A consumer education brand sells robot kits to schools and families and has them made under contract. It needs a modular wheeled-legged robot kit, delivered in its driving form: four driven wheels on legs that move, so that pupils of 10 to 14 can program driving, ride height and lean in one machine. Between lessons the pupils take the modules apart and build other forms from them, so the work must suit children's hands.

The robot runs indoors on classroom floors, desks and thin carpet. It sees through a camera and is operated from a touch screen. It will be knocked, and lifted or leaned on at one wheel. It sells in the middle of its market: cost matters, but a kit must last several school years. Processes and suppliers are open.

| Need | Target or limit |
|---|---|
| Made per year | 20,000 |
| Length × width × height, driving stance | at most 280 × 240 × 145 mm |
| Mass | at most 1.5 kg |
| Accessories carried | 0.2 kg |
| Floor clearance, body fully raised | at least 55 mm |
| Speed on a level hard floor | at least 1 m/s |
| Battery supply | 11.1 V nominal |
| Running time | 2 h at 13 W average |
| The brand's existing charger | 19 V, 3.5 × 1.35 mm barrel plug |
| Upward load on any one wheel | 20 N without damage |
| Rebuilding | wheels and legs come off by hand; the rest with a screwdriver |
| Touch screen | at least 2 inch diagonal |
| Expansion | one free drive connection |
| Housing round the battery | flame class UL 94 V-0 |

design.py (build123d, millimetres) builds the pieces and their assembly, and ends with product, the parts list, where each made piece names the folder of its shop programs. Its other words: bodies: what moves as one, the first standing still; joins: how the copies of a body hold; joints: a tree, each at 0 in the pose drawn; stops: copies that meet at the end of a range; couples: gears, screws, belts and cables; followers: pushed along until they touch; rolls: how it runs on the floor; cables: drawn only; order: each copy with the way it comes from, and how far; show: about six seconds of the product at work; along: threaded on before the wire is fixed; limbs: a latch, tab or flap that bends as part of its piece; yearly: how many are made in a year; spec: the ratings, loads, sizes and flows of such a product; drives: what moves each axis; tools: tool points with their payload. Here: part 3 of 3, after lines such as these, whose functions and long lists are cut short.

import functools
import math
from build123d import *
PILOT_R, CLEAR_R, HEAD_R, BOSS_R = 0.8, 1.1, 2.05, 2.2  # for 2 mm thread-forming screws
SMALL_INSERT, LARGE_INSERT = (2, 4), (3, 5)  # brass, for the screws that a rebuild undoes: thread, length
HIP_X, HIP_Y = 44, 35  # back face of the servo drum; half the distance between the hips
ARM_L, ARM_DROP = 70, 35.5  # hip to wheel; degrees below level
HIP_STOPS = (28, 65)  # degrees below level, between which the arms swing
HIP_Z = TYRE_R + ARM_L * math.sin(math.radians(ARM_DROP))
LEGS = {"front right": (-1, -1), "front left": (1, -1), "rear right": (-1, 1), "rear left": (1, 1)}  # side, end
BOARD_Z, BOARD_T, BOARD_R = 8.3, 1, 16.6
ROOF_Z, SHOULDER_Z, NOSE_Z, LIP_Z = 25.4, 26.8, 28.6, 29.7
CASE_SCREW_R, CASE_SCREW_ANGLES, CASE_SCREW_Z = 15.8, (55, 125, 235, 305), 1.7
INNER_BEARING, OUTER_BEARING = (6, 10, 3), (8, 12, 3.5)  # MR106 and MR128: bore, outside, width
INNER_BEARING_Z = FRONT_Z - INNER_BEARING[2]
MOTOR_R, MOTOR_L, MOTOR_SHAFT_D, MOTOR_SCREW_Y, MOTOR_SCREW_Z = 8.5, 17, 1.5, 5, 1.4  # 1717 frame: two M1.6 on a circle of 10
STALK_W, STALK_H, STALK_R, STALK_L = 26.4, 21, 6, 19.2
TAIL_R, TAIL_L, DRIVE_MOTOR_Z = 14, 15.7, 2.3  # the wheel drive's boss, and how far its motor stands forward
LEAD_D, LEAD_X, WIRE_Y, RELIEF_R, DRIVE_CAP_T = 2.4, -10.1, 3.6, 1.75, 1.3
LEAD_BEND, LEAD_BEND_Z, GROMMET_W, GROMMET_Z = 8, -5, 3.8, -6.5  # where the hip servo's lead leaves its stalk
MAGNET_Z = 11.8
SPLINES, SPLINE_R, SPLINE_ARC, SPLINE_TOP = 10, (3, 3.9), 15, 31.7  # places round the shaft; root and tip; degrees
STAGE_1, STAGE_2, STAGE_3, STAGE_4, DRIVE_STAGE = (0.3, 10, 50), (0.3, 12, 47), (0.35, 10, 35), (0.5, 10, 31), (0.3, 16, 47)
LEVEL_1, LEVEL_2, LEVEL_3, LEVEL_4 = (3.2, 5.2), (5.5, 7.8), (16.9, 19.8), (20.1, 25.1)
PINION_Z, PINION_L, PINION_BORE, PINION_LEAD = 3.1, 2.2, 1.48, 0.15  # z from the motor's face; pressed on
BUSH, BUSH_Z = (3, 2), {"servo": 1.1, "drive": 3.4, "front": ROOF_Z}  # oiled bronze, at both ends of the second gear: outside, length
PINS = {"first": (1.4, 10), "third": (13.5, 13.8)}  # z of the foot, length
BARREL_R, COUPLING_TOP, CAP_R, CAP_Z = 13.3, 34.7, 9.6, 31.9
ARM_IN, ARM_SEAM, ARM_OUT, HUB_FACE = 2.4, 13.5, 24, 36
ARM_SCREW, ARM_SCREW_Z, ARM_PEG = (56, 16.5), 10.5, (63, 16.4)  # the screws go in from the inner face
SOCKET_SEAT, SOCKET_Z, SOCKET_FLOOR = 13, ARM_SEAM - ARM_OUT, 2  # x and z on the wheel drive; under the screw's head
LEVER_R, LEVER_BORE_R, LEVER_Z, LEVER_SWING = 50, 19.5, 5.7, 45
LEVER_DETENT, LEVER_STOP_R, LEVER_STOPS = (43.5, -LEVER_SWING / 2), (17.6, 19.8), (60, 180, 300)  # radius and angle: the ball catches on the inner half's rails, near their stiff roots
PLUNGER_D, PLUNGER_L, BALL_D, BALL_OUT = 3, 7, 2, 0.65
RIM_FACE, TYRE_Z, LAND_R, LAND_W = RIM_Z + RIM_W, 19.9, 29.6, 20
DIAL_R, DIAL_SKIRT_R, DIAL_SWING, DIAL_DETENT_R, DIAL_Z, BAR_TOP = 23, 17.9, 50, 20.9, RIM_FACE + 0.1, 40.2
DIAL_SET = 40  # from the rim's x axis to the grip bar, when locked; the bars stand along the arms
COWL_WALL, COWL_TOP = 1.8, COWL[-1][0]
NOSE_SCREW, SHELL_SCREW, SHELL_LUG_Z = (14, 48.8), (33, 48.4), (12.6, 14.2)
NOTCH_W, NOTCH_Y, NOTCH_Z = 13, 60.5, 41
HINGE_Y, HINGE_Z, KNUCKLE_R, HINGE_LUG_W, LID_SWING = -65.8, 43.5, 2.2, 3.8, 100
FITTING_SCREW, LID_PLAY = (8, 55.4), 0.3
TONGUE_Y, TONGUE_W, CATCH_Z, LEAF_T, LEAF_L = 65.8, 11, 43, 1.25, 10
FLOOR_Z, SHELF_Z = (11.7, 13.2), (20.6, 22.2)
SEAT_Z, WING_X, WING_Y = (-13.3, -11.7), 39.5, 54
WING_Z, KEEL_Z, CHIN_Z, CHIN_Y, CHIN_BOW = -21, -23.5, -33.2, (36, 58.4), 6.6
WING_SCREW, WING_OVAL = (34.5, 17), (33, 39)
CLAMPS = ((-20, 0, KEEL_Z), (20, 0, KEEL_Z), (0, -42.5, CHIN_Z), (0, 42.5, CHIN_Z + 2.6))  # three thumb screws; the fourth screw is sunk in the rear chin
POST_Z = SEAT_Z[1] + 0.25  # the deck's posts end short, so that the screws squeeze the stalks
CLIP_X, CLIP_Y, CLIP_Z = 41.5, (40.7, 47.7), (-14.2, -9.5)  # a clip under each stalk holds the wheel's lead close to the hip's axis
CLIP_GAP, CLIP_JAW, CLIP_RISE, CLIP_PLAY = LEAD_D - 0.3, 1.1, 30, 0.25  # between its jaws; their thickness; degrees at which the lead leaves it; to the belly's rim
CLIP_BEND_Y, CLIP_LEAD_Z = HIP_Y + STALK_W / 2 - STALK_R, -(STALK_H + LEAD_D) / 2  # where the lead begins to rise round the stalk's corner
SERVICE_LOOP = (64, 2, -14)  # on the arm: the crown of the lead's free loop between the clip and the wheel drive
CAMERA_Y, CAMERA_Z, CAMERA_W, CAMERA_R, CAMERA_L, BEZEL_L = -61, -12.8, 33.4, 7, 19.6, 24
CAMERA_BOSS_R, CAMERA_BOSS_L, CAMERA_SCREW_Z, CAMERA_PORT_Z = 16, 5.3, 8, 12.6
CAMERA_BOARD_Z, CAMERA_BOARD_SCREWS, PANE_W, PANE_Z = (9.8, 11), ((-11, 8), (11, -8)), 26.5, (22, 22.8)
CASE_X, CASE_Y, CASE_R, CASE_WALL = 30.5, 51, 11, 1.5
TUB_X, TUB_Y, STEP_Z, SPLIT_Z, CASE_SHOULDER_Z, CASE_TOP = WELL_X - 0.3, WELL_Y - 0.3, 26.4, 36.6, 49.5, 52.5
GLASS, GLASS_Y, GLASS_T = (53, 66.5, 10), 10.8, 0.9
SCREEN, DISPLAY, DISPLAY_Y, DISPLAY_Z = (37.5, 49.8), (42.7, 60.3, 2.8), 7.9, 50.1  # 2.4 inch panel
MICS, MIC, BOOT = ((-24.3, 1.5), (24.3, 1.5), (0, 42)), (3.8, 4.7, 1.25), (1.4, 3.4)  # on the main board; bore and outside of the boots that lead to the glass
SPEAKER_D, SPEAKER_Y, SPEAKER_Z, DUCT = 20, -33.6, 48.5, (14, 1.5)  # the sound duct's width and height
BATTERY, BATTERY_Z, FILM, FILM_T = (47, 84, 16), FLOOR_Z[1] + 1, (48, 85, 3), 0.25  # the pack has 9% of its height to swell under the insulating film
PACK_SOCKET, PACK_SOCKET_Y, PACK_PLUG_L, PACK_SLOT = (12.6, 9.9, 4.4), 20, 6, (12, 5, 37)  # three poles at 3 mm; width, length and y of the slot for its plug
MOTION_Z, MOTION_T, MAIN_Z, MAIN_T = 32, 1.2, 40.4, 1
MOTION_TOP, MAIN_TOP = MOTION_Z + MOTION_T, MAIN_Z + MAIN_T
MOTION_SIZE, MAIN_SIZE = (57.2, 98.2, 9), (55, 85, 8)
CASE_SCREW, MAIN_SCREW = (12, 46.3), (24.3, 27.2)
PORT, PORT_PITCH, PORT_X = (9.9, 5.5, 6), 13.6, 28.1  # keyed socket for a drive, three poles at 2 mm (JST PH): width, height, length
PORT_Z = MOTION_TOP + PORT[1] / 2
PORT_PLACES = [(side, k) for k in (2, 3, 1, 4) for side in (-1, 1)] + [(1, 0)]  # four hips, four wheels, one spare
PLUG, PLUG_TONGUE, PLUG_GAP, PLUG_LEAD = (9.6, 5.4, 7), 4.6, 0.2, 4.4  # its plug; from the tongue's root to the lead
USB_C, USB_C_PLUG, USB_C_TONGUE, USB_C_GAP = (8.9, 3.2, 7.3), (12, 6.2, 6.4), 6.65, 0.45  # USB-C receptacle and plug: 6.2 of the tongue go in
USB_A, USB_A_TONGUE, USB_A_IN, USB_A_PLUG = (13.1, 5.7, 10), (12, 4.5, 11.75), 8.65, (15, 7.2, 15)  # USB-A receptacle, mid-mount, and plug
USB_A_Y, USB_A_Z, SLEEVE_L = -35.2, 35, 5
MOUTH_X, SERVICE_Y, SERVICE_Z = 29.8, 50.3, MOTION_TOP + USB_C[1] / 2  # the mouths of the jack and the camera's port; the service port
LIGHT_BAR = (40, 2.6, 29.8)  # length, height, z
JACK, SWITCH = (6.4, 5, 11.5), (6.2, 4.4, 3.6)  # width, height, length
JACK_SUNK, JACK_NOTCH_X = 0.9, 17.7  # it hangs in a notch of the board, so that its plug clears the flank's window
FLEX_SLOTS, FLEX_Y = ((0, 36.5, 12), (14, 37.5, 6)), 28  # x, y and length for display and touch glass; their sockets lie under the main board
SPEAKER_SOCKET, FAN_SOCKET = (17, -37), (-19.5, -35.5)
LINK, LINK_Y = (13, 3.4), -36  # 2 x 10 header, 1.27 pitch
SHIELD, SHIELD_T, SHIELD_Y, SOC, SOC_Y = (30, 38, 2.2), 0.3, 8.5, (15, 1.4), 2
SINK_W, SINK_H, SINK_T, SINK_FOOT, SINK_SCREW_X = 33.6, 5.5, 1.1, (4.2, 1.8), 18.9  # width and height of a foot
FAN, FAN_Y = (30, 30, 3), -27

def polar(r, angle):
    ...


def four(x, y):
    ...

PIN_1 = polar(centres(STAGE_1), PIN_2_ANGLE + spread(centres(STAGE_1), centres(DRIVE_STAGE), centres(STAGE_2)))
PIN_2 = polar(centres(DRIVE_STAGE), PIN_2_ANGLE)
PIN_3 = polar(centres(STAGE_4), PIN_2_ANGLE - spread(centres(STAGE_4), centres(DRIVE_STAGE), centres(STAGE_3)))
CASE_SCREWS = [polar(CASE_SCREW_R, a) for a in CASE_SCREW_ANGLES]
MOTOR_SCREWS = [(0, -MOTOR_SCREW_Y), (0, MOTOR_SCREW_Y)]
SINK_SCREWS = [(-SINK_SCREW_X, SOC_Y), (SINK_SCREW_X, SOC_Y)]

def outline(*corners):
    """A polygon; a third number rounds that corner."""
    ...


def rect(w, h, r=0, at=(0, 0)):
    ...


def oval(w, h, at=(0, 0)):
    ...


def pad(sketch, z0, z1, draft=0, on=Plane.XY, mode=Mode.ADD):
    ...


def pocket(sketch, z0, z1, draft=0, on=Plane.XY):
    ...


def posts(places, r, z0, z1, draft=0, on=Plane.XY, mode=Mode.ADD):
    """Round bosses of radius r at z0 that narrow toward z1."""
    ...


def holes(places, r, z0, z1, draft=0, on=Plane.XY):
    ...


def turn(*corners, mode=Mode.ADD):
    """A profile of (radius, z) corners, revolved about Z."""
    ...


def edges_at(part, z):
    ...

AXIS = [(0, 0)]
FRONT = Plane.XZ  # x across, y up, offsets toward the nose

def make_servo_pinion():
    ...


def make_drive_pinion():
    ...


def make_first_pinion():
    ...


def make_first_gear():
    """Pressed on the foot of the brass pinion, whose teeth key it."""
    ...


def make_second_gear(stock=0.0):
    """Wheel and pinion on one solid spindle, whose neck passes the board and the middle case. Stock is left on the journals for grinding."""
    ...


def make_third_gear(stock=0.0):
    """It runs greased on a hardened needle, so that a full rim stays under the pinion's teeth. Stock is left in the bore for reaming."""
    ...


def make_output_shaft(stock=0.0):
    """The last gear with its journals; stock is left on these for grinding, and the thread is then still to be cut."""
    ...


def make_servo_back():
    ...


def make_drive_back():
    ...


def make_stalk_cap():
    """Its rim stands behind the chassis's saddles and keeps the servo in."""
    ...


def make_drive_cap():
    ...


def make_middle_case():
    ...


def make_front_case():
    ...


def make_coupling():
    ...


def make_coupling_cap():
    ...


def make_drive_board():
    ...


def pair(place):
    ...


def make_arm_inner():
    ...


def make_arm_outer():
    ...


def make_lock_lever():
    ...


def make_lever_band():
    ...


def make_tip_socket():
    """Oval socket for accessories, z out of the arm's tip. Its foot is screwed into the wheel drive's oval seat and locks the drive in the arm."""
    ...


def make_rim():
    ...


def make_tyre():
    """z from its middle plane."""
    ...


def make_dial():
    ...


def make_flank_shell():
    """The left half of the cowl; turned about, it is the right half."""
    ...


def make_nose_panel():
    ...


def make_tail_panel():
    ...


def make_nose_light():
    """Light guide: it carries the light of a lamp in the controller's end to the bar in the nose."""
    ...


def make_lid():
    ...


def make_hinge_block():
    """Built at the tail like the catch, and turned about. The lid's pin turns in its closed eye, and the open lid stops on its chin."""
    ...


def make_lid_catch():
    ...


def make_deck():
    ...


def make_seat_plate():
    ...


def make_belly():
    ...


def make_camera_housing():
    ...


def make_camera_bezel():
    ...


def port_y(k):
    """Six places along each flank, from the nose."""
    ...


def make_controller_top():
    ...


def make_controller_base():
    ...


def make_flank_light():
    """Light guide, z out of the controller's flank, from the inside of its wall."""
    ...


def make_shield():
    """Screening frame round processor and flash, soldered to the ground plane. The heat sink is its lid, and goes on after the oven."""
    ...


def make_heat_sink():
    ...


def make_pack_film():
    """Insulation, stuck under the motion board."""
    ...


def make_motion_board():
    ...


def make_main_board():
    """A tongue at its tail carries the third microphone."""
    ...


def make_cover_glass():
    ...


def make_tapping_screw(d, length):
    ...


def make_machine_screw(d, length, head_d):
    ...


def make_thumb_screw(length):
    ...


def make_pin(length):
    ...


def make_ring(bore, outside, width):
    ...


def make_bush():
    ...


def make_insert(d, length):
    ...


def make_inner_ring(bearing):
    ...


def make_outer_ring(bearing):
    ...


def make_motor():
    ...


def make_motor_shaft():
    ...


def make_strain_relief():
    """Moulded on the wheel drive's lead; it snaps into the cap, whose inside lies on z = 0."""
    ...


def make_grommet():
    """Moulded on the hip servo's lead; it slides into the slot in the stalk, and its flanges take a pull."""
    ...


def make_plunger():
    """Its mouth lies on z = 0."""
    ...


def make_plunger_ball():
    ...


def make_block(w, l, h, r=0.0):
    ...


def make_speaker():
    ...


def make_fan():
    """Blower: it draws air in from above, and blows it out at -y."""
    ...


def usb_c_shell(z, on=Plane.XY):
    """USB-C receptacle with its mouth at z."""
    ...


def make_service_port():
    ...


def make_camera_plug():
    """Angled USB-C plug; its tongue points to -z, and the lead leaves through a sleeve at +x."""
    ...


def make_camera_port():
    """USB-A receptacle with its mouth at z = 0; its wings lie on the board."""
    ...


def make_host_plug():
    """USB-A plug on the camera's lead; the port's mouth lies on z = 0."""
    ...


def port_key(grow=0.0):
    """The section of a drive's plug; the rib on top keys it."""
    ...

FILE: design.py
def make_port():
    """Its mouth lies on z = 0."""
    with BuildPart() as port:
        pad(rect(*PORT[:2]), -PORT[2], 0)
        pocket(port_key(), -PLUG_TONGUE, 0)
    return port.part


def make_plug():
    """Angled plug of a drive; its tongue points to -z, and the lead leaves at -y."""
    with BuildPart() as plug:
        pad(rect(*PLUG[:2], 2), 0, PLUG[2])
        fillet(edges_at(plug, PLUG[2]), 1.6)
        pad(port_key(0.01), 0, -PLUG_TONGUE)
    return plug.part


def make_jack():
    """Barrel socket 3.5 x 1.35, mid-mount; its mouth lies on z = 0, the board's top on y = 0."""
    axis = [(0, JACK[1] / 2 - JACK_SUNK)]
    with BuildPart() as jack:
        pad(rect(*JACK[:2], at=axis[0]), -JACK[2], 0)
        for z in (-8.75, -3.75):  # solder wings
            pad(rect(10.6, 0.3, at=(0, 0.15)), z - 1, z + 1)
        holes(axis, 1.95, -8.5, 0)
        posts(axis, 0.65, -8.5, -1)
    return jack.part


def make_switch():
    with BuildPart() as body:
        pad(rect(*SWITCH[:2], at=(0, SWITCH[1] / 2)), -SWITCH[2], 0)
        pocket(oval(5.1, 3.3, at=(0, SWITCH[1] / 2)), -1.8, 0)
    return body.part


def make_switch_button():
    with BuildPart() as button:
        pad(oval(5, 3.2, at=(0, SWITCH[1] / 2)), -1.5, 2.3)
        fillet(edges_at(button, 2.3), 0.4)
    return button.part


def make_link_header():
    with BuildPart() as header:
        pad(rect(*LINK), 0, 2.5)
        pad(rect(LINK[0] - 1.2, 1.7), 2.5, 5.5)
    return header.part


def make_link_socket():
    with BuildPart() as socket:
        pad(rect(*LINK), 2.5, MAIN_Z - MOTION_TOP)
        pocket(rect(LINK[0] - 1.2, 1.7), 2.5, 5.8)
    return socket.part


def pack_key(grow=0.0):
    """The plug's section; its cut corner keys it."""
    x, low, high = 4.6 + grow, 0.6 - grow, PACK_SOCKET[2] - 0.6 + grow
    return outline((-x, low), (x, low), (x, high - 0.8), (x - 0.8, high), (-x, high))


def make_pack_socket():
    """Its mouth looks toward +y."""
    w, l, h = PACK_SOCKET
    with BuildPart() as socket:
        pad(rect(w, l), 0, h)
        pocket(pack_key(), -l / 2, 2, on=FRONT)
    return socket.part


def make_pack_plug():
    w, l, h = PACK_SOCKET
    with BuildPart() as plug:
        pad(rect(9.8, PACK_PLUG_L, at=(0, (l + PACK_PLUG_L) / 2)), 0.2, h - 0.2)
        pad(pack_key(0.01), -l / 2, 1.8, on=FRONT)
    return plug.part


def make_camera_module():
    """Sensor board with its USB-C socket."""
    with BuildPart() as module:
        pad(rect(27.6, 22, 2, at=(-0.5, 0)), *CAMERA_BOARD_Z)
        holes(CAMERA_BOARD_SCREWS, CLEAR_R, *CAMERA_BOARD_Z)
        usb_c_shell(0, Plane((0.45 + USB_C_GAP - CAMERA_W / 2, 0, CAMERA_PORT_Z), x_dir=(0, 1, 0), z_dir=(-1, 0, 0)))
        turn((6, CAMERA_BOARD_Z[1]), (7, CAMERA_BOARD_Z[1]), (7, 16), (6, 16))  # M12 lens holder
    return module.part


def make_camera_lens():
    front = PANE_Z[0] - 0.3
    with BuildPart() as lens:
        turn((0, CAMERA_BOARD_Z[1]), (6, CAMERA_BOARD_Z[1]), (6, 16.2), (9.8, 18.6), (9.8, front), *[(9.2 - 1.1 * (k // 2 + k % 2), front - 0.45 * (k // 2)) for k in range(9)], (4.2, front - 2.2), (2.4, front - 1.3, 4), (0, front - 1.3))
    return lens.part


# ---------------------------------------------------------------- places

def frame(origin, x_dir, z_dir):
    return Plane(origin, x_dir=x_dir, z_dir=z_dir).location


def mesh(at, angle, teeth_here, to, teeth_there):
    """The angle of the gear at "to" that puts its teeth into the gaps of the gear at "at"."""
    line = math.degrees(math.atan2(to[1] - at[1], to[0] - at[0]))
    return line + 180 - (0.5 - (line - angle) * teeth_here / 360) * 360 / teeth_there


def train(case, output, servo):
    """Places of a module's shaft, third, second and first gear and motor shaft, with the output turned so far in its case."""
    third = mesh((0, 0), output, STAGE_4[2], PIN_3, STAGE_4[1])
    second = mesh(PIN_3, third, STAGE_3[2], PIN_2, STAGE_3[1])
    first = mesh(PIN_2, second, STAGE_2[2], PIN_1, STAGE_2[1])
    motor = mesh(PIN_1, first, STAGE_1[2], (0, 0), STAGE_1[1]) if servo else mesh(PIN_2, second, DRIVE_STAGE[2], (0, 0), DRIVE_STAGE[1])
    spots = ((0, 0, 0), PIN_3, PIN_2, PIN_1, (0, 0, 0 if servo else DRIVE_MOTOR_Z))
    return [case * Pos(*at) * Rot(0, 0, a) for at, a in zip(spots, (output, third, second, first, motor))]


FLIP, ABOUT = Rot(180, 0, 0), Rot(0, 0, 180)
BODY = Pos(0, 0, HIP_Z)
ENDS = [BODY, BODY * ABOUT]
CAMERA = BODY * frame((0, CAMERA_Y, CAMERA_Z), (1, 0, 0), (0, -1, 0))
SERVOS = [BODY * frame((side * HIP_X, end * HIP_Y, 0), (0, end, 0), (side, 0, 0)) for side, end in LEGS.values()]
HIP_TURNS = [-side * end * ARM_DROP for side, end in LEGS.values()]
ARMS = [servo * Rot(0, 0, a) for servo, a in zip(SERVOS, HIP_TURNS)]
DRIVES = [arm * Pos(ARM_L, 0, ARM_OUT) for arm in ARMS]
WHEELS = [drive * Rot(0, 0, -DIAL_SET) for drive in DRIVES]
MODULES = SERVOS + DRIVES
OUTPUTS, THIRDS, SECONDS, FIRSTS, ROTORS = zip(*[train(case, a, k < 4) for k, (case, a) in enumerate(zip(MODULES, HIP_TURNS + 4 * [-DIAL_SET]))])
MOTORS = SERVOS + [drive * Pos(0, 0, DRIVE_MOTOR_Z) for drive in DRIVES]
PLUNGERS = [arm * Pos(*polar(*LEVER_DETENT), LEVER_Z) * FLIP for arm in ARMS] + [wheel * Pos(DIAL_DETENT_R, 0, RIM_FACE) for wheel in WHEELS]


def flank(side, x, y, z):
    return BODY * frame((side * x, y, z), (0, side, 0), (side, 0, 0))


PORTS = [flank(side, PORT_X, port_y(k), PORT_Z) for side, k in PORT_PLACES]
PLUGS = [flank(side, PORT_X + PLUG_GAP, port_y(k), PORT_Z) for side, k in PORT_PLACES[:8]]
HOST = flank(-1, MOUTH_X, USB_A_Y, USB_A_Z)
CAMERA_PLUG = CAMERA * frame((0.45 - CAMERA_W / 2, 0, CAMERA_PORT_Z), (0, 1, 0), (-1, 0, 0))
POWER = flank(-1, MOTION_SIZE[0] / 2, port_y(5), MOTION_TOP)
PACK = BODY * Pos(0, PACK_SOCKET_Y, MOTION_TOP)
SOCKETS = [drive * frame((SOCKET_SEAT, 0, SOCKET_Z), (0, 1, 0), (1, 0, 0)) for drive in DRIVES]
HINGE_PIN_L = 24


def copies(piece, places):
    return [place * piece for place in places]


def spots(frames, places, z, flipped=False):
    return [f * Pos(x, y, z) * (FLIP if flipped else Pos()) for f in frames for x, y in places]


if __name__ == "__main__":
    coupling, short_screw, machine_screw = make_coupling(), make_tapping_screw(2, 6), make_machine_screw(2, 6, 4)
    assembly = Compound(children=[
        BODY * make_deck(),  # Deck
        *copies(make_insert(*LARGE_INSERT), spots([BODY], [c[:2] for c in CLAMPS], POST_Z, True)),  # Insert
        BODY * make_nose_panel(),  # Nose panel
        BODY * make_nose_light(),  # Nose light
        BODY * ABOUT * make_tail_panel(),  # Tail panel
        *copies(short_screw, spots([BODY], four(*NOSE_SCREW), FLOOR_Z[1])),  # Nose screw
        *copies(make_flank_shell(), ENDS),  # Flank shell
        *copies(short_screw, spots([BODY], four(*SHELL_SCREW), SHELL_LUG_Z[0] - 0.05, True)),  # Shell screw
        BODY * ABOUT * make_hinge_block(),  # Hinge block
        BODY * make_lid_catch(),  # Lid catch
        *copies(short_screw, spots([BODY], four(*FITTING_SCREW), COWL_TOP)),  # Fitting screw
        BODY * make_lid(),  # Lid
        BODY * frame((-HINGE_PIN_L / 2, HINGE_Y, HINGE_Z), (0, 1, 0), (1, 0, 0)) * make_pin(HINGE_PIN_L),  # Hinge pin
        BODY * make_seat_plate(),  # Seat plate
        BODY * make_belly(),  # Belly
        *copies(short_screw, spots([BODY], four(*WING_SCREW), SEAT_Z[1])),  # Wing screw
        *copies(make_thumb_screw(16), spots([BODY], [c[:2] for c in CLAMPS[:2]], KEEL_Z, True)),  # Thumb screw
        BODY * Pos(CLAMPS[2]) * FLIP * make_thumb_screw(25),  # Chin thumb screw
        BODY * Pos(CLAMPS[3]) * FLIP * make_machine_screw(3, 25, 5.6),  # Tail screw
        CAMERA * make_camera_housing(),  # Camera housing
        CAMERA * make_camera_module(),  # Camera module

        CAMERA * make_camera_lens(),  # Camera lens
        *copies(short_screw, spots([CAMERA], CAMERA_BOARD_SCREWS, CAMERA_BOARD_Z[1])),  # Camera board screw
        CAMERA * Pos(0, 0, PANE_Z[0]) * make_block(PANE_W, PANE_W, PANE_Z[1] - PANE_Z[0], 3.2),  # Camera window
        CAMERA * make_camera_bezel(),  # Camera bezel
        BODY * Pos(0, CAMERA_Y - CAMERA_SCREW_Z, CAMERA_Z - CAMERA_W / 2 + 0.15) * FLIP * make_insert(*SMALL_INSERT),  # Camera insert
        BODY * Pos(0, CAMERA_Y - CAMERA_SCREW_Z, CHIN_Z + 1.8) * FLIP * machine_screw,  # Camera screw
        CAMERA_PLUG * make_camera_plug(),  # Camera plug
        BODY * make_controller_top(),  # Controller top
        BODY * Pos(0, 0, CASE_TOP - GLASS_T - 0.1) * make_cover_glass(),  # Cover glass
        BODY * Pos(0, DISPLAY_Y, DISPLAY_Z - DISPLAY[2]) * make_block(*DISPLAY),  # Display
        *copies(make_block(*MIC), spots([BODY], MICS, MAIN_TOP)),  # Microphone
        *copies(make_ring(*BOOT, DISPLAY_Z - MAIN_TOP - MIC[2] + 0.3), spots([BODY], MICS, DISPLAY_Z, True)),  # Microphone boot
        BODY * Pos(0, SPEAKER_Y, SPEAKER_Z) * make_speaker(),  # Speaker
        BODY * Pos(0, 0, MAIN_Z) * make_main_board(),  # Main board
        BODY * Pos(0, SOC_Y, MAIN_TOP) * make_block(SOC[0], *SOC),  # Processor
        BODY * Pos(0, SOC_Y, MAIN_TOP + SOC[1]) * make_block(SOC[0], SOC[0], 1, 1),  # Thermal pad
        BODY * Pos(0, SHIELD_Y, MAIN_TOP) * make_shield(),  # Shield
        BODY * Pos(0, SHIELD_Y, MAIN_TOP) * make_heat_sink(),  # Heat sink
        *copies(make_machine_screw(2, 3, 4), spots([BODY], SINK_SCREWS, MAIN_Z, True)),  # Sink screw
        BODY * Pos(0, FAN_Y, MAIN_TOP) * make_fan(),  # Fan
        BODY * Pos(0, LINK_Y, MOTION_TOP) * make_link_socket(),  # Link socket
        *copies(short_screw, spots([BODY], four(*MAIN_SCREW), MAIN_Z, True)),  # Board screw
        BODY * Pos(0, 0, MOTION_Z) * make_motion_board(),  # Motion board
        BODY * Pos(0, LINK_Y, MOTION_TOP) * make_link_header(),  # Link header
        *copies(make_port(), PORTS),  # Port
        HOST * make_camera_port(),  # Camera port
        BODY * frame((0, SERVICE_Y, SERVICE_Z), (-1, 0, 0), (0, 1, 0)) * make_service_port(),  # Service port
        flank(1, MOUTH_X, port_y(5), MOTION_TOP) * make_jack(),  # Charging jack
        POWER * make_switch(),  # Power switch
        POWER * make_switch_button(),  # Power button
        BODY * Pos(0, 0, MOTION_Z - FILM_T) * make_pack_film(),  # Battery film
        BODY * Pos(0, 0, BATTERY_Z) * make_block(*BATTERY, 3.5),  # Battery
        PACK * make_pack_socket(),  # Battery socket
        PACK * make_pack_plug(),  # Battery plug
        BODY * make_controller_base(),  # Controller base
        *copies(make_flank_light(), [flank(side, CASE_X - CASE_WALL - 0.1, 0, LIGHT_BAR[2]) for side in (-1, 1)]),  # Flank light
        *copies(make_tapping_screw(2, 12), spots([BODY], four(*CASE_SCREW), STEP_Z, True)),  # Controller screw
        *copies(make_plug(), PLUGS),  # Plug
        HOST * make_host_plug(),  # Host plug
        *copies(make_servo_back(), SERVOS),  # Servo back
        *copies(make_grommet(), SERVOS),  # Grommet
        *copies(make_stalk_cap(), spots(SERVOS, AXIS, -STALK_L)),  # Stalk cap
        *copies(make_drive_back(), DRIVES),  # Drive back
        *copies(make_drive_cap(), spots(DRIVES, AXIS, -TAIL_L)),  # Drive cap
        *copies(make_strain_relief(), spots(DRIVES, [(LEAD_X, 0)], -TAIL_L)),  # Strain relief
        *copies(make_motor(), MOTORS),  # Motor
        *copies(make_motor_shaft(), ROTORS),  # Motor shaft
        *copies(make_machine_screw(1.6, 3, 3.2), spots(MOTORS, MOTOR_SCREWS, MOTOR_SCREW_Z)),  # Motor screw
        *copies(make_servo_pinion(), spots(ROTORS[:4], AXIS, PINION_Z)),  # Servo pinion
        *copies(make_drive_pinion(), spots(ROTORS[4:], AXIS, PINION_Z)),  # Drive pinion
        *copies(make_pin(PINS["first"][1]), spots(SERVOS, [PIN_1], PINS["first"][0])),  # First pin
        *copies(make_pin(PINS["third"][1]), spots(MODULES, [PIN_3], PINS["third"][0])),  # Third pin
        *copies(make_first_pinion(), spots(FIRSTS[:4], AXIS, LEVEL_1[0])),  # First pinion
        *copies(make_first_gear(), FIRSTS[:4]),  # First gear
        *copies(make_second_gear(), SECONDS),  # Second gear
        *copies(make_third_gear(), THIRDS),  # Third gear
        *copies(make_bush(), spots(SERVOS, [PIN_2], BUSH_Z["servo"]) + spots(DRIVES, [PIN_2], BUSH_Z["drive"])),  # Back bush
        *copies(make_bush(), spots(MODULES, [PIN_2], BUSH_Z["front"])),  # Front bush
        *copies(make_output_shaft(), OUTPUTS),  # Output shaft
        *copies(make_ring(0, 4, 2), spots(OUTPUTS, AXIS, MAGNET_Z)),  # Magnet
        *copies(make_inner_ring(INNER_BEARING), spots(OUTPUTS, AXIS, INNER_BEARING_Z)),  # Back bearing inner ring
        *copies(make_outer_ring(INNER_BEARING), spots(MODULES, AXIS, INNER_BEARING_Z)),  # Back bearing outer ring
        *copies(make_inner_ring(OUTER_BEARING), spots(OUTPUTS, AXIS, ROOF_Z)),  # Front bearing inner ring
        *copies(make_outer_ring(OUTER_BEARING), spots(MODULES, AXIS, ROOF_Z)),  # Front bearing outer ring
        *copies(make_drive_board(), spots(MODULES, AXIS, BOARD_Z)),  # Drive board
        *copies(make_middle_case(), MODULES),  # Middle case
        *copies(make_front_case(), MODULES),  # Front case
        *copies(make_tapping_screw(2, 20), spots(MODULES, CASE_SCREWS, CASE_SCREW_Z, True)),  # Case screw
        *copies(coupling, OUTPUTS[:4]),  # Hip coupling
        *copies(coupling, OUTPUTS[4:]),  # Wheel coupling
        *copies(make_coupling_cap(), OUTPUTS),  # Coupling cap
        *copies(machine_screw, spots(OUTPUTS, AXIS, CAP_Z + 1)),  # Centre screw
        *copies(make_arm_inner(), ARMS),  # Arm inner half
        *copies(make_arm_outer(), ARMS),  # Arm outer half
        *copies(make_tapping_screw(1.7, 8), spots(ARMS, pair(ARM_SCREW), ARM_SCREW_Z, True)),  # Arm screw
        *copies(make_lock_lever(), ARMS),  # Lock lever
        *copies(make_lever_band(), ARMS),  # Lever band
        *copies(make_tip_socket(), SOCKETS),  # Tip socket
        *copies(make_insert(*SMALL_INSERT), SOCKETS),  # Socket insert
        *copies(machine_screw, spots(SOCKETS, AXIS, SOCKET_FLOOR)),  # Socket screw
        *copies(make_plunger(), PLUNGERS),  # Plunger
        *copies(make_plunger_ball(), PLUNGERS),  # Plunger ball
        *copies(make_rim(), WHEELS),  # Rim
        *copies(make_tyre(), spots(WHEELS, AXIS, TYRE_Z)),  # Tyre
        *copies(make_dial(), [wheel * Rot(0, 0, DIAL_SET) for wheel in WHEELS]),  # Dial
    ])


# ---------------------------------------------------------------- product

def point(place, *xyz):
    return [round(v, 3) for v in (place * Pos(*xyz)).position]


def way(place, *xyz):
    return [round(v, 4) + 0.0 for v in ((place * Pos(*xyz)).position - place.position).normalized()]


def named(name, *numbers):
    return [f"{name}-{n}" for n in numbers or (1,)]


def each(name, count, n=1):
    """The copies of the n-th set of so many."""
    return named(name, *range(count * (n - 1) + 1, count * n + 1))


def made(folder, material, finish, **more):
    return {"folder": folder, "material": material, "finish": finish, **more}


def bought(name, finish, material, grams, **more):
    return {"bought": name, "finish": finish, "material": material, "grams": grams, **more}


def thread(male, d, pitch, at, z0, z1):
    return {"male": male, "d": d, "pitch": pitch, "from": [*at, z0], "to": [*at, z1]}


GREY, DARK, BLACK, ORANGE, CYAN, LIT = "#565b5d plastic", "#34393b plastic", "#1d1f20 plastic", "#f6a544 plastic", "#19c5d2 plastic", "#d6fbff plastic"
MOTOR = "coreless DC motor 17 x 17, 11.1 V, 12000 rpm, 9 mN m and 1 A at stall"
MOTOR_RPM, MOTOR_STALL, MOTOR_RATED, MESH_EFFICIENCY = 12000, 0.009, 0.003, 0.91
BACK_BEARING, FRONT_BEARING = "ball bearing MR106ZZ 6 x 10 x 3", "ball bearing MR128ZZ 8 x 12 x 3.5"
PLUNGER, SWITCH_UNIT, CAMERA_UNIT = "ball plunger, smooth, 3 x 7, ball 2, stroke 0.65, 4.5 to 7.5 N", "tactile switch, side push, 1.6 N", "USB camera module, 1 MP, 5 V 0.2 A, with M12 wide-angle lens"
SCREW = {"bought": "TAPPING 2x6", "finish": "blackened steel"}

pieces = {
    "Deck": made("deck", "PA6-GF30", DARK),
    "Nose panel": made("nose_panel", "PC-ABS", GREY),
    "Nose light": made("nose_light", "PC", LIT),
    "Tail panel": made("tail_panel", "PC-ABS", GREY),
    "Flank shell": made("flank_shell", "PC-ABS", GREY),
    "Hinge block": made("hinge_block", "acetal (POM)", DARK),
    "Lid catch": made("lid_catch", "acetal (POM)", BLACK),
    "Lid": made("lid", "PC", "#241f1e plastic"),  # smoked, and half clear
    "Seat plate": made("seat_plate", "PA6-GF30", GREY),
    "Belly": made("belly", "PC-ABS", GREY),
    "Camera housing": made("camera_housing", "ABS", DARK),
    "Camera bezel": made("camera_bezel", "ABS", ORANGE),
    "Controller top": made("controller_top", "PC-ABS V0", DARK),
    "Controller base": made("controller_base", "PC-ABS V0", DARK),
    "Flank light": made("flank_light", "PC", LIT),
    "Main board": made("main_board", "FR4", "green"),
    "Motion board": made("motion_board", "FR4", "green"),
    "Shield": made("shield", "nickel silver", "nickel"),
    "Heat sink": made("heat_sink", "aluminium 6063-T6", "aluminium", threads=[thread(False, 2, 0.4, (x, SOC_Y - SHIELD_Y), 0, SINK_FOOT[1]) for x in (-SINK_SCREW_X, SINK_SCREW_X)]),
    "Battery film": made("battery_film", "PC", BLACK),
    "Servo back": made("servo_back", "PA6-GF30", GREY),
    "Stalk cap": made("stalk_cap", "PA6-GF30", GREY),
    "Drive back": made("drive_back", "PA6-GF30", BLACK),
    "Drive cap": made("drive_cap", "PA6-GF30", BLACK),
    "Middle case": made("middle_case", "PA6-GF30", BLACK),
    "Front case": made("front_case", "PA6-GF30", BLACK),
    "Servo pinion": made("servo_pinion", "brass C360", "brass"),
    "Drive pinion": made("drive_pinion", "brass C360", "brass"),
    "First pinion": made("first_pinion", "brass C360", "brass"),
    "First gear": made("first_gear", "acetal (POM)", "white plastic"),
    "Second gear": made("second_gear", "alloy steel 42CrMo4", "steel"),
    "Third gear": made("third_gear", "alloy steel 42CrMo4", "steel"),
    "Output shaft": made("output_shaft", "alloy steel 42CrMo4", "steel", threads=[thread(False, 2, 0.4, (0, 0), SPLINE_TOP, SPLINE_TOP - 6)]),
    "Drive board": made("drive_board", "FR4", "green"),
    "Hip coupling": made("coupling", "PA6-GF30", ORANGE),
    "Wheel coupling": made("coupling", "PA6-GF30", CYAN),
    "Coupling cap": made("coupling_cap", "PA6-GF30", BLACK),
    "Arm inner half": made("arm_inner", "PC-ABS", GREY),
    "Arm outer half": made("arm_outer", "PC-ABS", GREY),
    "Lock lever": made("lock_lever", "PC-ABS", DARK),
    "Lever band": made("lever_band", "ABS", ORANGE, flexible=True),
    "Tip socket": made("tip_socket", "PC-ABS", DARK),
    "Rim": made("rim", "ABS", ORANGE),
    "Tyre": made("tyre", "rubber NR", "black rubber"),
    "Dial": made("dial", "PC-ABS", DARK),
    **{name: SCREW for name in ("Nose screw", "Shell screw", "Fitting screw", "Wing screw", "Camera board screw", "Board screw")},
    "Controller screw": {**SCREW, "bought": "TAPPING 2x12"},
    "Case screw": {**SCREW, "bought": "TAPPING 2x20"},
    "Arm screw": {**SCREW, "bought": "TAPPING 1.7x8"},
    "Motor screw": {"bought": "ISO7045 M1.6x3"},
    **{name: {**SCREW, "bought": "ISO7045 M2x6"} for name in ("Centre screw", "Camera screw", "Socket screw")},
    "Sink screw": {"bought": "ISO7045 M2x3"},
    "Tail screw": {**SCREW, "bought": "ISO7045 M3x25"},
    "Insert": {"bought": "INSERT M3x5"},
    **{name: {"bought": "INSERT M2x4"} for name in ("Camera insert", "Socket insert")},
    "Thumb screw": bought("ribbed thumb screw M3 x 16, head 10", "blackened steel", "mild steel", 4.6, threads=[thread(True, 3, 0.5, (0, 0), 0, -16)]),
    "Chin thumb screw": bought("ribbed thumb screw M3 x 25, head 10", "blackened steel", "mild steel", 5.1, threads=[thread(True, 3, 0.5, (0, 0), 0, -25)]),
    "Hinge pin": bought(f"hinge pin 1.5 x {HINGE_PIN_L}, knurled at one end", "stainless steel", "stainless steel", 0.33),
    "First pin": {"bought": f"ISO2338 1.5x{PINS['first'][1]}"},
    "Third pin": bought("needle roller 1.5 x 13.8, DIN 5402-3, hardened to 60 HRC and ground", "steel", "hardened bearing steel", 0.19),
    **{name: bought("sintered bronze bush 1.5 x 3 x 2, oiled", "bronze", "sintered bronze", 0.07) for name in ("Back bush", "Front bush")},
    "Magnet": bought("neodymium disc magnet 4 x 2, magnetised across", "nickel", "neodymium", 0.19),
    "Motor": bought(MOTOR, "nickel", "steel", 16.7, threads=[thread(False, 1.6, 0.35, at, 0, -3) for at in MOTOR_SCREWS]),
    "Motor shaft": bought(MOTOR, "steel", "stainless steel", 0.28),
    "Back bearing inner ring": bought(BACK_BEARING, "steel", "bearing steel", 0.3),
    "Back bearing outer ring": bought(BACK_BEARING, "steel", "bearing steel", 0.5),
    "Front bearing inner ring": bought(FRONT_BEARING, "steel", "bearing steel", 0.4),
    "Front bearing outer ring": bought(FRONT_BEARING, "steel", "bearing steel", 0.7),
    "Plunger": bought(PLUNGER, "stainless steel", "stainless steel", 0.28),
    "Plunger ball": bought(PLUNGER, "steel", "hardened steel", 0.03),
    "Camera module": bought(CAMERA_UNIT, BLACK, "FR4", 5),
    "Camera lens": bought(CAMERA_UNIT, "#2b2a6b plastic", "glass and plastic", 4),
    "Camera window": bought("acrylic window 26.5 x 26.5 x 0.8, hard coated", "clear", "acrylic", 0.7),
    "Cover glass": bought("capacitive touch glass 53 x 66.5 x 0.9", "#0c0d0f plastic", "glass", 8),
    "Display": bought("TFT display 2.4 inch, 320 x 240, 3.3 V 0.1 A", BLACK, "glass", 12),
    "Microphone": bought("digital MEMS microphone MP45DT02, top port, 3.3 V", "nickel", "FR4", 0.05),
    "Microphone boot": bought("silicone tube 3.4 x 1.4, 7.75 long, with an adhesive end", "black rubber", "silicone", 0.07),
    "Fan": bought("blower fan 30 x 30 x 3, 5 V 0.35 W, 18 l/min, with its lead and a keyed plug", BLACK, "LCP", 4),
    "Speaker": bought("loudspeaker 20 x 3.5 with adhesive gasket, two leads and a keyed plug, 8 ohm, 0.8 W", "zinc steel", "steel", 2.4),
    "Battery": bought("lithium polymer pack 3S, 11.1 V, 2600 mAh, 10 A, with protection board, balancer and thermistor", "#3566b0 plastic", "lithium polymer", 150),
    "Processor": bought("quad-core processor with neural unit and 1 GB of memory stacked in its package, BGA 15 x 15, 2.5 W", BLACK, "epoxy", 0.8),
    "Thermal pad": bought("thermal gap pad 15 x 15 x 1, self-adhesive, 3 W/mK", "#8fa3b8 rubber", "acrylic foam", 0.4),
    "Port": bought("keyed socket, 3 poles at 2 mm, angled, surface-mount, 2 A", BLACK, "PA9T", 0.4),
    "Camera port": bought("USB-A socket, mid-mount, short, 1.5 A", "nickel", "stainless steel", 1.2),
    "Service port": bought("USB-C socket, 16 pins, 5 A, service", "nickel", "stainless steel", 0.6),
    "Plug": bought("keyed plug, 3 poles at 2 mm, angled, moulded on its lead, 2 A", BLACK, "TPE", 0.9),
    "Host plug": bought("USB-A plug, straight, moulded on its lead, 1.5 A", BLACK, "TPE", 3.5),
    "Camera plug": bought("USB-C plug, angled, with sleeve, moulded on its lead, 3 A", BLACK, "TPE", 1.8),
    "Strain relief": bought("strain relief sleeve for a 2.4 lead, 3.5 hole", "black rubber", "TPE", 0.05),
    "Grommet": bought("grommet with a flange, moulded on its 2.4 lead", "black rubber", "TPE", 0.1),
    "Charging jack": bought("DC barrel socket 3.5 x 1.35, mid-mount, 24 V 1 A", BLACK, "PBT", 0.6),
    "Power switch": bought(SWITCH_UNIT, "nickel", "PBT", 0.2),
    "Power button": bought(SWITCH_UNIT, BLACK, "PBT", 0.1),
    "Battery socket": bought("wire-to-board header, 3 poles at 3 mm, angled, surface-mount with solder tabs, 12 A", BLACK, "LCP", 0.7),
    "Battery plug": bought("crimp plug, 3 poles at 3 mm, keyed, 12 A", BLACK, "PA6", 0.7),
    "Link header": bought("pin header 2 x 10, 1.27 pitch", BLACK, "PBT", 0.3),
    "Link socket": bought("pin socket 2 x 10, 1.27 pitch", BLACK, "PBT", 0.3),
}

bodies = {"body": ["Deck-1"], "lid": ["Lid-1", "Hinge pin-1"], "power button": ["Power button-1"]}
joints, couples, drives, stops, followers, cables = [], [], [], [], [], []
joins = [
    *([insert, "Deck-1", "press"] for insert in each("Insert", 4)),  # inserts are knurled, and set with heat
    ["Camera insert-1", "Camera housing-1", "press"],
    *([f"Socket insert-{n}", f"Drive back-{n}", "press"] for n in range(1, 5)),
    *([cap, "Deck-1", "snap"] for cap in each("Stalk cap", 4)),
    ["Nose light-1", "Nose panel-1", "glue"],
    *([light, "Controller base-1", "glue"] for light in each("Flank light", 2)),
    *([part, "Controller top-1", "glue"] for part in ("Cover glass-1", "Display-1", "Speaker-1", *each("Microphone boot", 3))),  # with adhesive tape
    ["Fan-1", "Main board-1", "glue"],
    ["Battery film-1", "Motion board-1", "glue"],
    *([part, "Main board-1", "solder"] for part in ("Processor-1", "Shield-1", "Link socket-1", *each("Microphone", 3))),
    *([part, "Motion board-1", "solder"] for part in (*each("Port", 9), "Camera port-1", "Service port-1", "Charging jack-1", "Power switch-1", "Link header-1", "Battery socket-1")),
    *([plug, port, "press"] for plug, port in zip([*each("Plug", 8), "Host plug-1", "Camera plug-1", "Battery plug-1"], [*each("Port", 8), "Camera port-1", "Camera module-1", "Battery socket-1"])),  # held by their springs and latches
    ["Battery-1", "Controller base-1", "glue"],  # with stretch-release tape
    ["Thermal pad-1", "Processor-1", "glue"],  # self-adhesive; the heat sink's screws squeeze it by a fifth
    ["Camera window-1", "Camera bezel-1", "glue"],
    ["Camera bezel-1", "Camera housing-1", "weld"],  # ultrasonic, like the modules' caps
    ["Hinge pin-1", "Lid-1", "press"],
]


def hinge(name, on, place, **more):
    joints.append({"name": name, "type": "hinge", "on": on, "moves": name, "at": point(place, 0, 0, 0), "axis": way(place, 0, 0, 1), **more})


def put(what, place=BODY, towards=(0, 0, 1), travel=40, **more):
    return {"put": [what] if isinstance(what, str) else what, "from": way(place, *towards), "travel": travel, **more}


def module(n, name, on):
    """Bodies, joints and gears of the n-th drive module, whose output is that joint; gives the steps that build it."""
    servo, case, k = n <= 4, MODULES[n - 1], (n - 1) % 4 + 1
    kind, back = ("Servo" if servo else "Drive"), (0, 0, -1)
    cap, coupling, pinion_copy = (f"Stalk cap-{k}", f"Hip coupling-{k}", f"Servo pinion-{k}") if servo else (f"Drive cap-{k}", f"Wheel coupling-{k}", f"Drive pinion-{k}")
    pins = [f"First pin-{k}"] * servo + [f"Back bush-{n}"]
    one = lambda *names: [f"{piece}-{n}" for piece in names]
    bodies[on] += [f"{kind} back-{k}", cap, *pins, *each("Motor screw", 2, n), *each("Case screw", 4, n), *one("Motor", "Third pin", "Front bush", "Drive board", "Middle case", "Front case", "Back bearing outer ring", "Front bearing outer ring")]
    bodies[name] += [coupling, *one("Output shaft", "Magnet", "Back bearing inner ring", "Front bearing inner ring", "Coupling cap", "Centre screw")]
    stages = [("third gear", THIRDS, STAGE_4, one("Third gear")), ("second gear", SECONDS, STAGE_3, one("Second gear"))]
    stages += [("first gear", FIRSTS, STAGE_2, one("First pinion", "First gear"))] * servo + [("motor", ROTORS, STAGE_1 if servo else DRIVE_STAGE, [pinion_copy, *one("Motor shaft")])]
    ratio, driver, driver_copy = 1, name, f"Output shaft-{n}"
    for part, places, stage, turning in stages:
        bodies[f"{name} {part}"] = turning
        hinge(f"{name} {part}", on, places[n - 1])
        couples.append({"follows": f"{name} {part}", "drive": driver, "ratio": -stage[2] / stage[1], "between": [turning[0], driver_copy]})
        ratio, driver, driver_copy = ratio * stage[2] / stage[1], f"{name} {part}", f"{part.capitalize()}-{n}"
    gain = ratio * MESH_EFFICIENCY ** len(stages)
    drives.append({"joint": name, "by": one("Motor", "Motor shaft"), "rated": round(MOTOR_RATED * gain, 2), "peak": round(MOTOR_STALL * gain, 2), "speed": round(6 * MOTOR_RPM / ratio), "brake": False})
    joins.extend([[pinion_copy, f"Motor shaft-{n}", "press"], [cap, f"{kind} back-{k}", "weld"], [*one("Magnet", "Output shaft"), "glue"],
                  [f"Back bush-{n}", f"{kind} back-{k}", "press"], [*one("Front bush", "Front case"), "press"],
                  [*one("Back bearing inner ring", "Output shaft"), "glue"], [*one("Front bearing inner ring", "Output shaft"), "press"],  # the glue is retaining compound
                  [*one("Back bearing outer ring", "Middle case"), "press"], [*one("Front bearing outer ring", "Front case"), "press"]])
    joins.append([*one("First gear", "First pinion"), "press"] if servo else [f"Strain relief-{k}", cap, "snap"])
    joins.extend([[screw, part, "glue"] for screw, part in (one("Centre screw", "Output shaft"), *((s, f"Motor-{n}") for s in each("Motor screw", 2, n)))])  # thread lock, which a driver undoes
    for y in (-WIRE_Y, WIRE_Y):  # motor wires
        cables.append({"d": 0.7, "finish": "red rubber" if y > 0 else "black rubber", "through": [
            [on, point(MOTORS[n - 1], -7.7, y, 1 - MOTOR_L), way(case, -1, 0, 0)], [on, point(MOTORS[n - 1], LEAD_X, y, 3.4 - MOTOR_L), way(case, 0, 0, 1)], [on, point(case, LEAD_X, y, BOARD_Z), way(case, 0, 0, 1)]]})
    return [
        {"group": f"motor {n}", "steps": [{"put": one("Motor", "Motor shaft")}, put(pinion_copy, case, travel=6)]},
        {"group": f"shaft {n}", "steps": [{"put": one("Output shaft")}, put(one("Magnet"), case, back, 6), put(one("Front bearing inner ring", "Front bearing outer ring"), case, travel=10)]},
        {"group": f"front {n}", "steps": [{"put": one("Front case")}, put(one("Front bush"), case, back, 15)]},
        *[{"group": f"first gear {n}", "steps": [{"put": one("First pinion")}, put(one("First gear"), case, back, 6)]}] * servo,
        *[{"group": f"cap {n}", "steps": [{"put": [cap]}, put(f"Strain relief-{k}", case, back, 6)]}] * (not servo),
        {"group": f"module {n}", "steps": [  # lead and motor wires are soldered to the board before the middle case goes on; cables have no step
            {"put": [f"{kind} back-{k}"]}, *[put(f"Socket insert-{k}", case, (1, 0, 0), 10)] * (not servo), put(pins, case), put(f"@motor {n}", case, back), put(each("Motor screw", 2, n), case), *[put(f"@first gear {n}", case)] * servo,
            put(one("Second gear"), case), put(one("Drive board"), case), put(one("Middle case"), case), put(one("Back bearing inner ring", "Back bearing outer ring"), case),
            put(one("Third pin"), case), put(one("Third gear"), case), put(f"@shaft {n}", case), put(f"@front {n}", case), put(each("Case screw", 4, n), case, back, 45),
            *[put(one("Grommet"), case, back, 15)] * servo, put(cap if servo else f"@cap {n}", case, back, 10),
            put(coupling, case, travel=15), put(one("Coupling cap"), case, travel=10), put(one("Centre screw"), case, travel=12)]},
    ]


def lock(n, name, on, place, swing, part, seat, stop, ball_on):
    """A bayonet that is turned by hand; the n-th sprung ball holds it shut."""
    hinge(name, on, place, range=[0, swing], holds_by=[f"Plunger ball-{n}", seat])
    stops.extend({"joint": name, "at": at, "between": [part, stop]} for at in (0, swing))
    bodies[f"{name} ball"] = [f"Plunger ball-{n}"]
    joints.append({"name": f"{name} ball", "type": "slide", "on": ball_on, "moves": f"{name} ball", "at": point(PLUNGERS[n - 1], 0, 0, 0), "axis": way(PLUNGERS[n - 1], 0, 0, -1), "range": [0, BALL_OUT]})
    followers.append({"joint": f"{name} ball", "between": [f"Plunger ball-{n}", seat], "toward": -1})
    return {"at": point(place, 0, 0, 0), "axis": way(place, 0, 0, 1), "angle": swing}

def lead(*through, d=LEAD_D):
    cables.append({"d": d, "finish": "black rubber", "through": [[body, point(place, *at), way(place, *towards)] for body, place, at, towards in through]})


# Rails: the pack gives 11.1 V, 10 A, through its 12 A plug and a 10 A fuse on the motion board; the charging jack takes 19 V through a 1 A fuse to the charger.
# The motor rail (11.1 V, 8 A at stall) feeds the eight drive ports and the spare one through a MOSFET, and each through a resettable fuse of 1.1 A. The motion controller
# turns the rail off when the power button is pressed, and it drops by itself when that controller's watchdog resets it; there is no other stop button.
# The motion controller reads the pack's voltage and the charger's state, and parks the car before the pack is flat. A 3 A fuse guards charger and converters.
# 5 V, 2 A from a step-down converter feeds the main board over the link header, the lamps, and the camera's USB-A port (0.5 A, resettable fuse), which no drive's plug fits.
# TVS arrays guard the data lines of the camera's port and of the service port.
# 3.3 V, 0.25 A from a second step-down converter feeds the motion controller.
# Each module: one three-core lead (motor rail, ground, bus) from its port to its drive board, whose H-bridge (3.6 A, limited to 1 A) runs the motor over two wires and
# a resettable fuse that opens when it stays blocked; its Hall angle sensor lies on that board.
# The microphones are soldered to the main board; display, touch glass, speaker and fan (5 V, 0.07 A) plug into it. There are no brakes.
leg_steps = []
for n, (leg, (side, end)) in enumerate(LEGS.items(), 1):
    hip, wheel, lever, dial = f"hip {leg}", f"wheel {leg}", f"lever {leg}", f"dial {leg}"
    servo, arm, drive, up = SERVOS[n - 1], ARMS[n - 1], DRIVES[n - 1], side * end
    bodies[hip] = [f"Arm inner half-{n}", f"Arm outer half-{n}", f"Tip socket-{n}", f"Socket insert-{n}", f"Socket screw-{n}", f"Strain relief-{n}", *each("Arm screw", 2, n)]
    bodies[lever] = [f"Lock lever-{n}", f"Lever band-{n}", f"Plunger-{n}"]
    bodies[wheel] = [f"Rim-{n}", f"Tyre-{n}", f"Plunger-{n + 4}"]
    bodies[dial] = [f"Dial-{n}"]
    hinge(hip, "body", servo, range=sorted(up * (ARM_DROP - a) for a in HIP_STOPS))
    stops.extend({"joint": hip, "at": up * (ARM_DROP - a), "between": [f"Arm inner half-{n}", "Belly-1"]} for a in HIP_STOPS)
    hinge(wheel, hip, drive)
    lever_turn = lock(n, lever, hip, arm, LEVER_SWING, f"Lock lever-{n}", f"Arm inner half-{n}", f"Arm outer half-{n}", lever)
    dial_turn = lock(n + 4, dial, wheel, drive, DIAL_SWING, f"Dial-{n}", f"Dial-{n}", f"Rim-{n}", wheel)
    joins += [[f"Lever band-{n}", f"Lock lever-{n}", "glue"], [f"Plunger-{n}", f"Lock lever-{n}", "glue"], [f"Plunger-{n + 4}", f"Rim-{n}", "glue"],
              [f"Tyre-{n}", f"Rim-{n}", "press"]]  # stretched over the rim's land
    leg_steps += module(n, hip, "body") + module(n + 4, wheel, hip) + [
        {"group": lever, "steps": [{"put": [f"Lock lever-{n}"]}, put(f"Lever band-{n}", arm, (-1, 0, 0), 60), put([f"Plunger-{n}", f"Plunger ball-{n}"], arm, (0, 0, -1), 10)]},
        {"group": wheel, "steps": [{"put": [f"Rim-{n}"]}, put(f"Tyre-{n}", arm), put([f"Plunger-{n + 4}", f"Plunger ball-{n + 4}"], arm, travel=10)]},
        {"group": f"leg {n}", "steps": [
            {"put": [f"@module {n}"]}, put(f"@{lever}", arm, turn=lever_turn), put(f"Arm outer half-{n}", arm), put(f"Arm inner half-{n}", arm, (0, 0, -1)), put(each("Arm screw", 2, n), arm, (0, 0, -1), 20),
            put(f"@module {n + 4}", arm), put(f"Tip socket-{n}", arm, (1, 0, 0), 15), put(f"Socket screw-{n}", arm, (1, 0, 0), 15), put(f"@{wheel}", arm),
            put(f"Dial-{n}", arm, travel=15, turn=dial_turn)]},
    ]
    hip_plug, wheel_plug = (PLUGS[PORT_PLACES.index((side, k))] for k in ((2, 1) if end < 0 else (3, 4)))
    plug_foot = (0, -PLUG[1] / 2, PLUG_LEAD), (0, -1, 0)
    clip = BODY * Pos(side * CLIP_X, end * CLIP_BEND_Y, CLIP_LEAD_Z + LEAD_BEND)
    lead(("body", hip_plug, *plug_foot), ("body", BODY, (side * 32, end * 8.5, 14), (0, 0, -1)), ("body", BODY, (side * 31, end * 8.7, 8.2), (0, 0, -1)),
         *(("body", servo * Pos(LEAD_X - LEAD_BEND, 0, LEAD_BEND_Z) * Rot(0, a, 0), (LEAD_BEND, 0, 0), (0, 0, 1)) for a in (90, 45, 0)), ("body", servo, (LEAD_X, 0, BOARD_Z), (0, 0, 1)))
    lead(("body", wheel_plug, *plug_foot), ("body", BODY, (side * 33.4, end * 16.6, 21), (side * 0.1, -end * 0.3, -1)), ("body", BODY, (side * 38, end * 13, 2), (side * 0.35, -end * 0.15, -1)),
         ("body", BODY, (side * CLIP_X, end * 27, CLIP_LEAD_Z), (0, end, 0)),
         *(("body", clip * Rot(end * a, 0, 0), (0, end * run, -LEAD_BEND), (0, end, 0)) for a, run in ((0, 0), (CLIP_RISE, 0), (CLIP_RISE, LEAD_D))),  # through the clip, to its mouth
         (hip, arm, (SERVICE_LOOP[0], up * SERVICE_LOOP[1], SERVICE_LOOP[2]), (0.3, -up * 0.9, 1)),  # service loop for the hip's whole range: only the clip and the strain relief hold it
         (hip, drive, (LEAD_X, 0, -TAIL_L - 2), (0, 0, 1)), (hip, drive, (LEAD_X, 0, BOARD_Z), (0, 0, 1)))

lead(("body", HOST, (0, 0, USB_A_TONGUE[2] - USB_A_IN + USB_A_PLUG[2] + SLEEVE_L), (0, 0, 1)), ("body", BODY, (-60.5, -29.5, 30.5), (0, 0.75, -0.65)), ("body", BODY, (-52, -24.5, 25.6), (1, -0.15, 0)),
     ("body", BODY, (-39, -32.5, 24.6), (1, -0.9, -0.05)), ("body", BODY, (-32.6, -43, 23.7), (0.6, -1, 0)), ("body", BODY, (-23, -49.5, 23.7), (1, -0.35, 0)), ("body", BODY, (-9, -57.5, 18.5), (0.3, -1, -0.2)),
     ("body", BODY, (-14, -68.5, 15), (-1, -0.6, -0.45)), ("body", CAMERA_PLUG, (USB_C_PLUG[0] / 2 + 6, 0, USB_C_PLUG[2] / 2), (-1, 0, 0)))  # camera
for off in (-0.5, 0.5):
    x, y = SPEAKER_SOCKET  # the speaker's wires go round the main board's front edge
    lead(("body", BODY, (8.6, SPEAKER_Y - 2 * off, SPEAKER_Z - 1.7), (1, 0, -0.3)), ("body", BODY, (x + off, -40.5, MAIN_TOP + 2.6), (0, -1, -0.3)), ("body", BODY, (x + off, -44.6, MAIN_Z + 0.7), (0, 0, -1)),
         ("body", BODY, (x + off, y - 2.6, MAIN_Z - 1.5), (0, 1, 0)), d=0.7)
    x, y = FAN_SOCKET
    lead(("body", BODY, (-FAN[0] / 2, -22 + off, MAIN_TOP + 2.4), (-1, 0, 0)), ("body", BODY, (x + off, -27, MAIN_TOP + 2.6), (0, -1, 0)), ("body", BODY, (x + off, y + 2.6, MAIN_TOP + 1.5), (0, -1, 0)), d=0.6)
for (x, y, _), start in zip(FLEX_SLOTS, ((36.5, DISPLAY_Z - DISPLAY[2]), (39.5, CASE_TOP - GLASS_T - 0.1))):  # the flexes pass the board, and are latched from below once it is screwed in
    lead(("body", BODY, (x, *start), (0, 0, -1)), ("body", BODY, (x, y, MAIN_Z + 0.5), (0, 0, -1)), ("body", BODY, (x, y - 1.6, MAIN_Z - 2.6), (0, -1, 0)), ("body", BODY, (x, FLEX_Y + 4.4, MAIN_Z - 0.9), (0, -1, 0)), d=0.3)
for x, d in ((-3, 1.5), (0, 0.8), (3, 1.5)):  # the pack's leads and its thermistor
    lead(("body", BODY, (x, PACK_SLOT[2] + 1, BATTERY_Z + BATTERY[2]), (0, 0, 1)), ("body", PACK, (x, PACK_SOCKET[1] / 2 + PACK_PLUG_L, PACK_SOCKET[2] / 2), (0, -1, 0)), d=d)

joints += [
    {"name": "lid", "type": "hinge", "on": "body", "moves": "lid", "at": point(BODY, 0, HINGE_Y, HINGE_Z), "axis": [1, 0, 0], "range": [0, LID_SWING], "holds_by": ["Lid-1", "catch leaf"]},
    {"name": "power button", "type": "slide", "on": "body", "moves": "power button", "at": point(POWER, 0, 0, 0), "axis": [1, 0, 0], "range": [0, 0.3], "holds_by": ["Power button-1", "Power switch-1"]},
]
limbs = [
    {"name": "catch leaf", "of": "Lid catch-1", "box": [[0.6 - LEAF_L, TONGUE_Y - 2, NOTCH_Z], [3.5, TONGUE_Y + 1.2, COWL_TOP]], "at": point(BODY, -LEAF_L, TONGUE_Y - 0.8, CATCH_Z), "axis": [0, 0, -1], "range": [0, 7]},
]
stops.append({"joint": "lid", "at": LID_SWING, "between": ["Lid-1", "Hinge block-1"]})
followers.append({"joint": "catch leaf", "between": ["Lid catch-1", "Lid-1"], "toward": -1})
DOWN = (0, 0, -1)
LID_OPEN = {"Lid-1": [0, -150, 20]}
order = [
    *leg_steps,
    {"group": "main board", "steps": [{"put": ["Main board-1"]}, put(["Processor-1", *each("Microphone", 3)], travel=8), put("Shield-1", travel=8), put("Link socket-1", BODY, DOWN, 8),
                                      put("Thermal pad-1", travel=8), put("Heat sink-1", travel=8), put(each("Sink screw", 2), BODY, DOWN, 8), put("Fan-1", travel=8)]},  # the pad goes on after soldering
    {"group": "motion board", "steps": [{"put": ["Motion board-1"]}, put([*each("Port", 9), "Camera port-1", "Service port-1", "Charging jack-1", "Link header-1", "Battery socket-1"], travel=10),
                                        put(["Power switch-1", "Power button-1"], travel=10), put("Battery film-1", BODY, DOWN, 5)]},
    {"group": "controller base", "steps": [{"put": ["Controller base-1"]}, *({"put": [f"Flank light-{n}"], "path": [[-side * 4, 0, 0], [0, 0, 15]]} for n, side in ((1, -1), (2, 1))), put("Battery-1"),
                                           put("@motion board", travel=15), {"put": ["Battery plug-1"], "path": [[0, 7.2, 0], [0, 0, 10]]}]},  # the pack's lead comes up through the board's slot, and is plugged in the open
    {"group": "controller", "steps": [
        {"put": ["Controller top-1"]}, put("Cover glass-1", travel=6), put(["Display-1", "Speaker-1", *each("Microphone boot", 3)], BODY, DOWN, 25), put("@main board", BODY, DOWN, 20), put(each("Board screw", 4), BODY, DOWN, 20),
        put("@controller base", BODY, DOWN, 20), put(each("Controller screw", 4), BODY, DOWN, 30)]},  # flexes and speaker are plugged into the main board's open underside before the base goes on
    {"group": "bezel", "steps": [{"put": ["Camera bezel-1"]}, put("Camera window-1", CAMERA, DOWN, 10)]},
    {"group": "camera", "steps": [{"put": ["Camera housing-1"]}, put("Camera insert-1", BODY, DOWN, 10), {"put": ["Camera module-1", "Camera lens-1"], "path": [[1.2, 0, 0], [0, -20, 0]]},
                                  put(each("Camera board screw", 2), CAMERA, travel=20), put("@bezel", CAMERA, travel=10)]},
    {"group": "belly", "steps": [{"put": ["Belly-1"]}, put("Seat plate-1", travel=10), put(each("Wing screw", 4), travel=15)]},
    {"group": "nose", "steps": [{"put": ["Nose panel-1"]}, put("Nose light-1", BODY, (0, 1, 0), 25)]},
    {"group": "lid", "steps": [{"put": ["Lid-1"]}, put("Hinge block-1", BODY, DOWN, 15), put("Hinge pin-1", BODY, (1, 0, 0), 30)]},
    {"put": ["Deck-1"]},
    put(each("Insert", 4), BODY, DOWN, 10),
    put("@nose", BODY, (0, -1, 0), 20),
    put("Tail panel-1", BODY, (0, 1, 0), 20),
    put(each("Nose screw", 4)),
    put("Flank shell-1", BODY, (1, 0, 0), 50),
    put("Lid catch-1", BODY, (-1, 0, 0), 50),
    put("@lid", BODY, (-1, 0, 0), 90),
    put("Flank shell-2", BODY, (-1, 0, 0), 50),
    put(each("Shell screw", 4), BODY, DOWN),
    put(each("Fitting screw", 4), travel=12, aside=LID_OPEN),
    *(put(f"@leg {n}", BODY, DOWN, 60) for n in range(1, 5)),  # each clicks onto its hook, and its two plugs go up through the deck's slot
    put("@belly", BODY, DOWN, 60),  # each wheel's lead is first pressed into its clip, at the mark that sets its service loop
    put([*each("Thumb screw", 2), "Chin thumb screw-1", "Tail screw-1"], BODY, DOWN),  # they clamp the servos' stalks between deck and seat plate
    put("@camera", CAMERA, travel=30),
    put("Camera screw-1", BODY, DOWN, 15),
    put("@controller", travel=50, aside=LID_OPEN),
    put([*named("Plug", 1, 3, 5, 7), "Host plug-1"], BODY, (-1, 0, 0), 25),
    put(named("Plug", 2, 4, 6, 8), BODY, (1, 0, 0), 25),
    put("Camera plug-1", BODY, (-1, 0, 0), 10),
]


def lift(*legs):
    """Hip values that swing these arms up, while the others keep the body level."""
    return {f"hip {leg}": side * end * (ARM_DROP - HIP_STOPS[0] - 1) * (leg in legs) for leg, (side, end) in LEGS.items()}


product = {
    "name": "UGOT transforming car",
    "yearly": 20000,
    "pieces": pieces,
    "bodies": bodies,
    "joins": joins,
    "joints": joints,
    "couples": couples,
    "drives": drives,
    "stops": stops,
    "followers": followers,
    "limbs": limbs,
    "cables": cables,
    "rolls": {"along": [0, -1, 0], "wheels": [[f"wheel {leg}", f"Tyre-{n}"] for n, leg in enumerate(LEGS, 1)]},
    "tools": [{"on": "Camera housing-1", "at": point(CAMERA, 0, 0, BEZEL_L), "payload_kg": 0.2}],
    "order": order,
    "show": [
        {"light": True, "seconds": 0.3},
        {"move": {"roll": 120}, "seconds": 1},
        {"move": {**lift("front right"), "roll": 160}, "seconds": 0.9},
        {"move": {**lift("rear right"), "roll": 200}, "seconds": 0.9},
        {"move": {**lift("front left"), "roll": 240}, "seconds": 0.9},
        {"move": {**lift("rear left"), "roll": 280}, "seconds": 0.9},
        {"move": {**lift(), "roll": 360}, "seconds": 1.1},
    ],
    "spec": {"size": [217, 252, 129], "grams": 1300, "volts": 11.1, "watts": 13, "run_hours": 2},
}
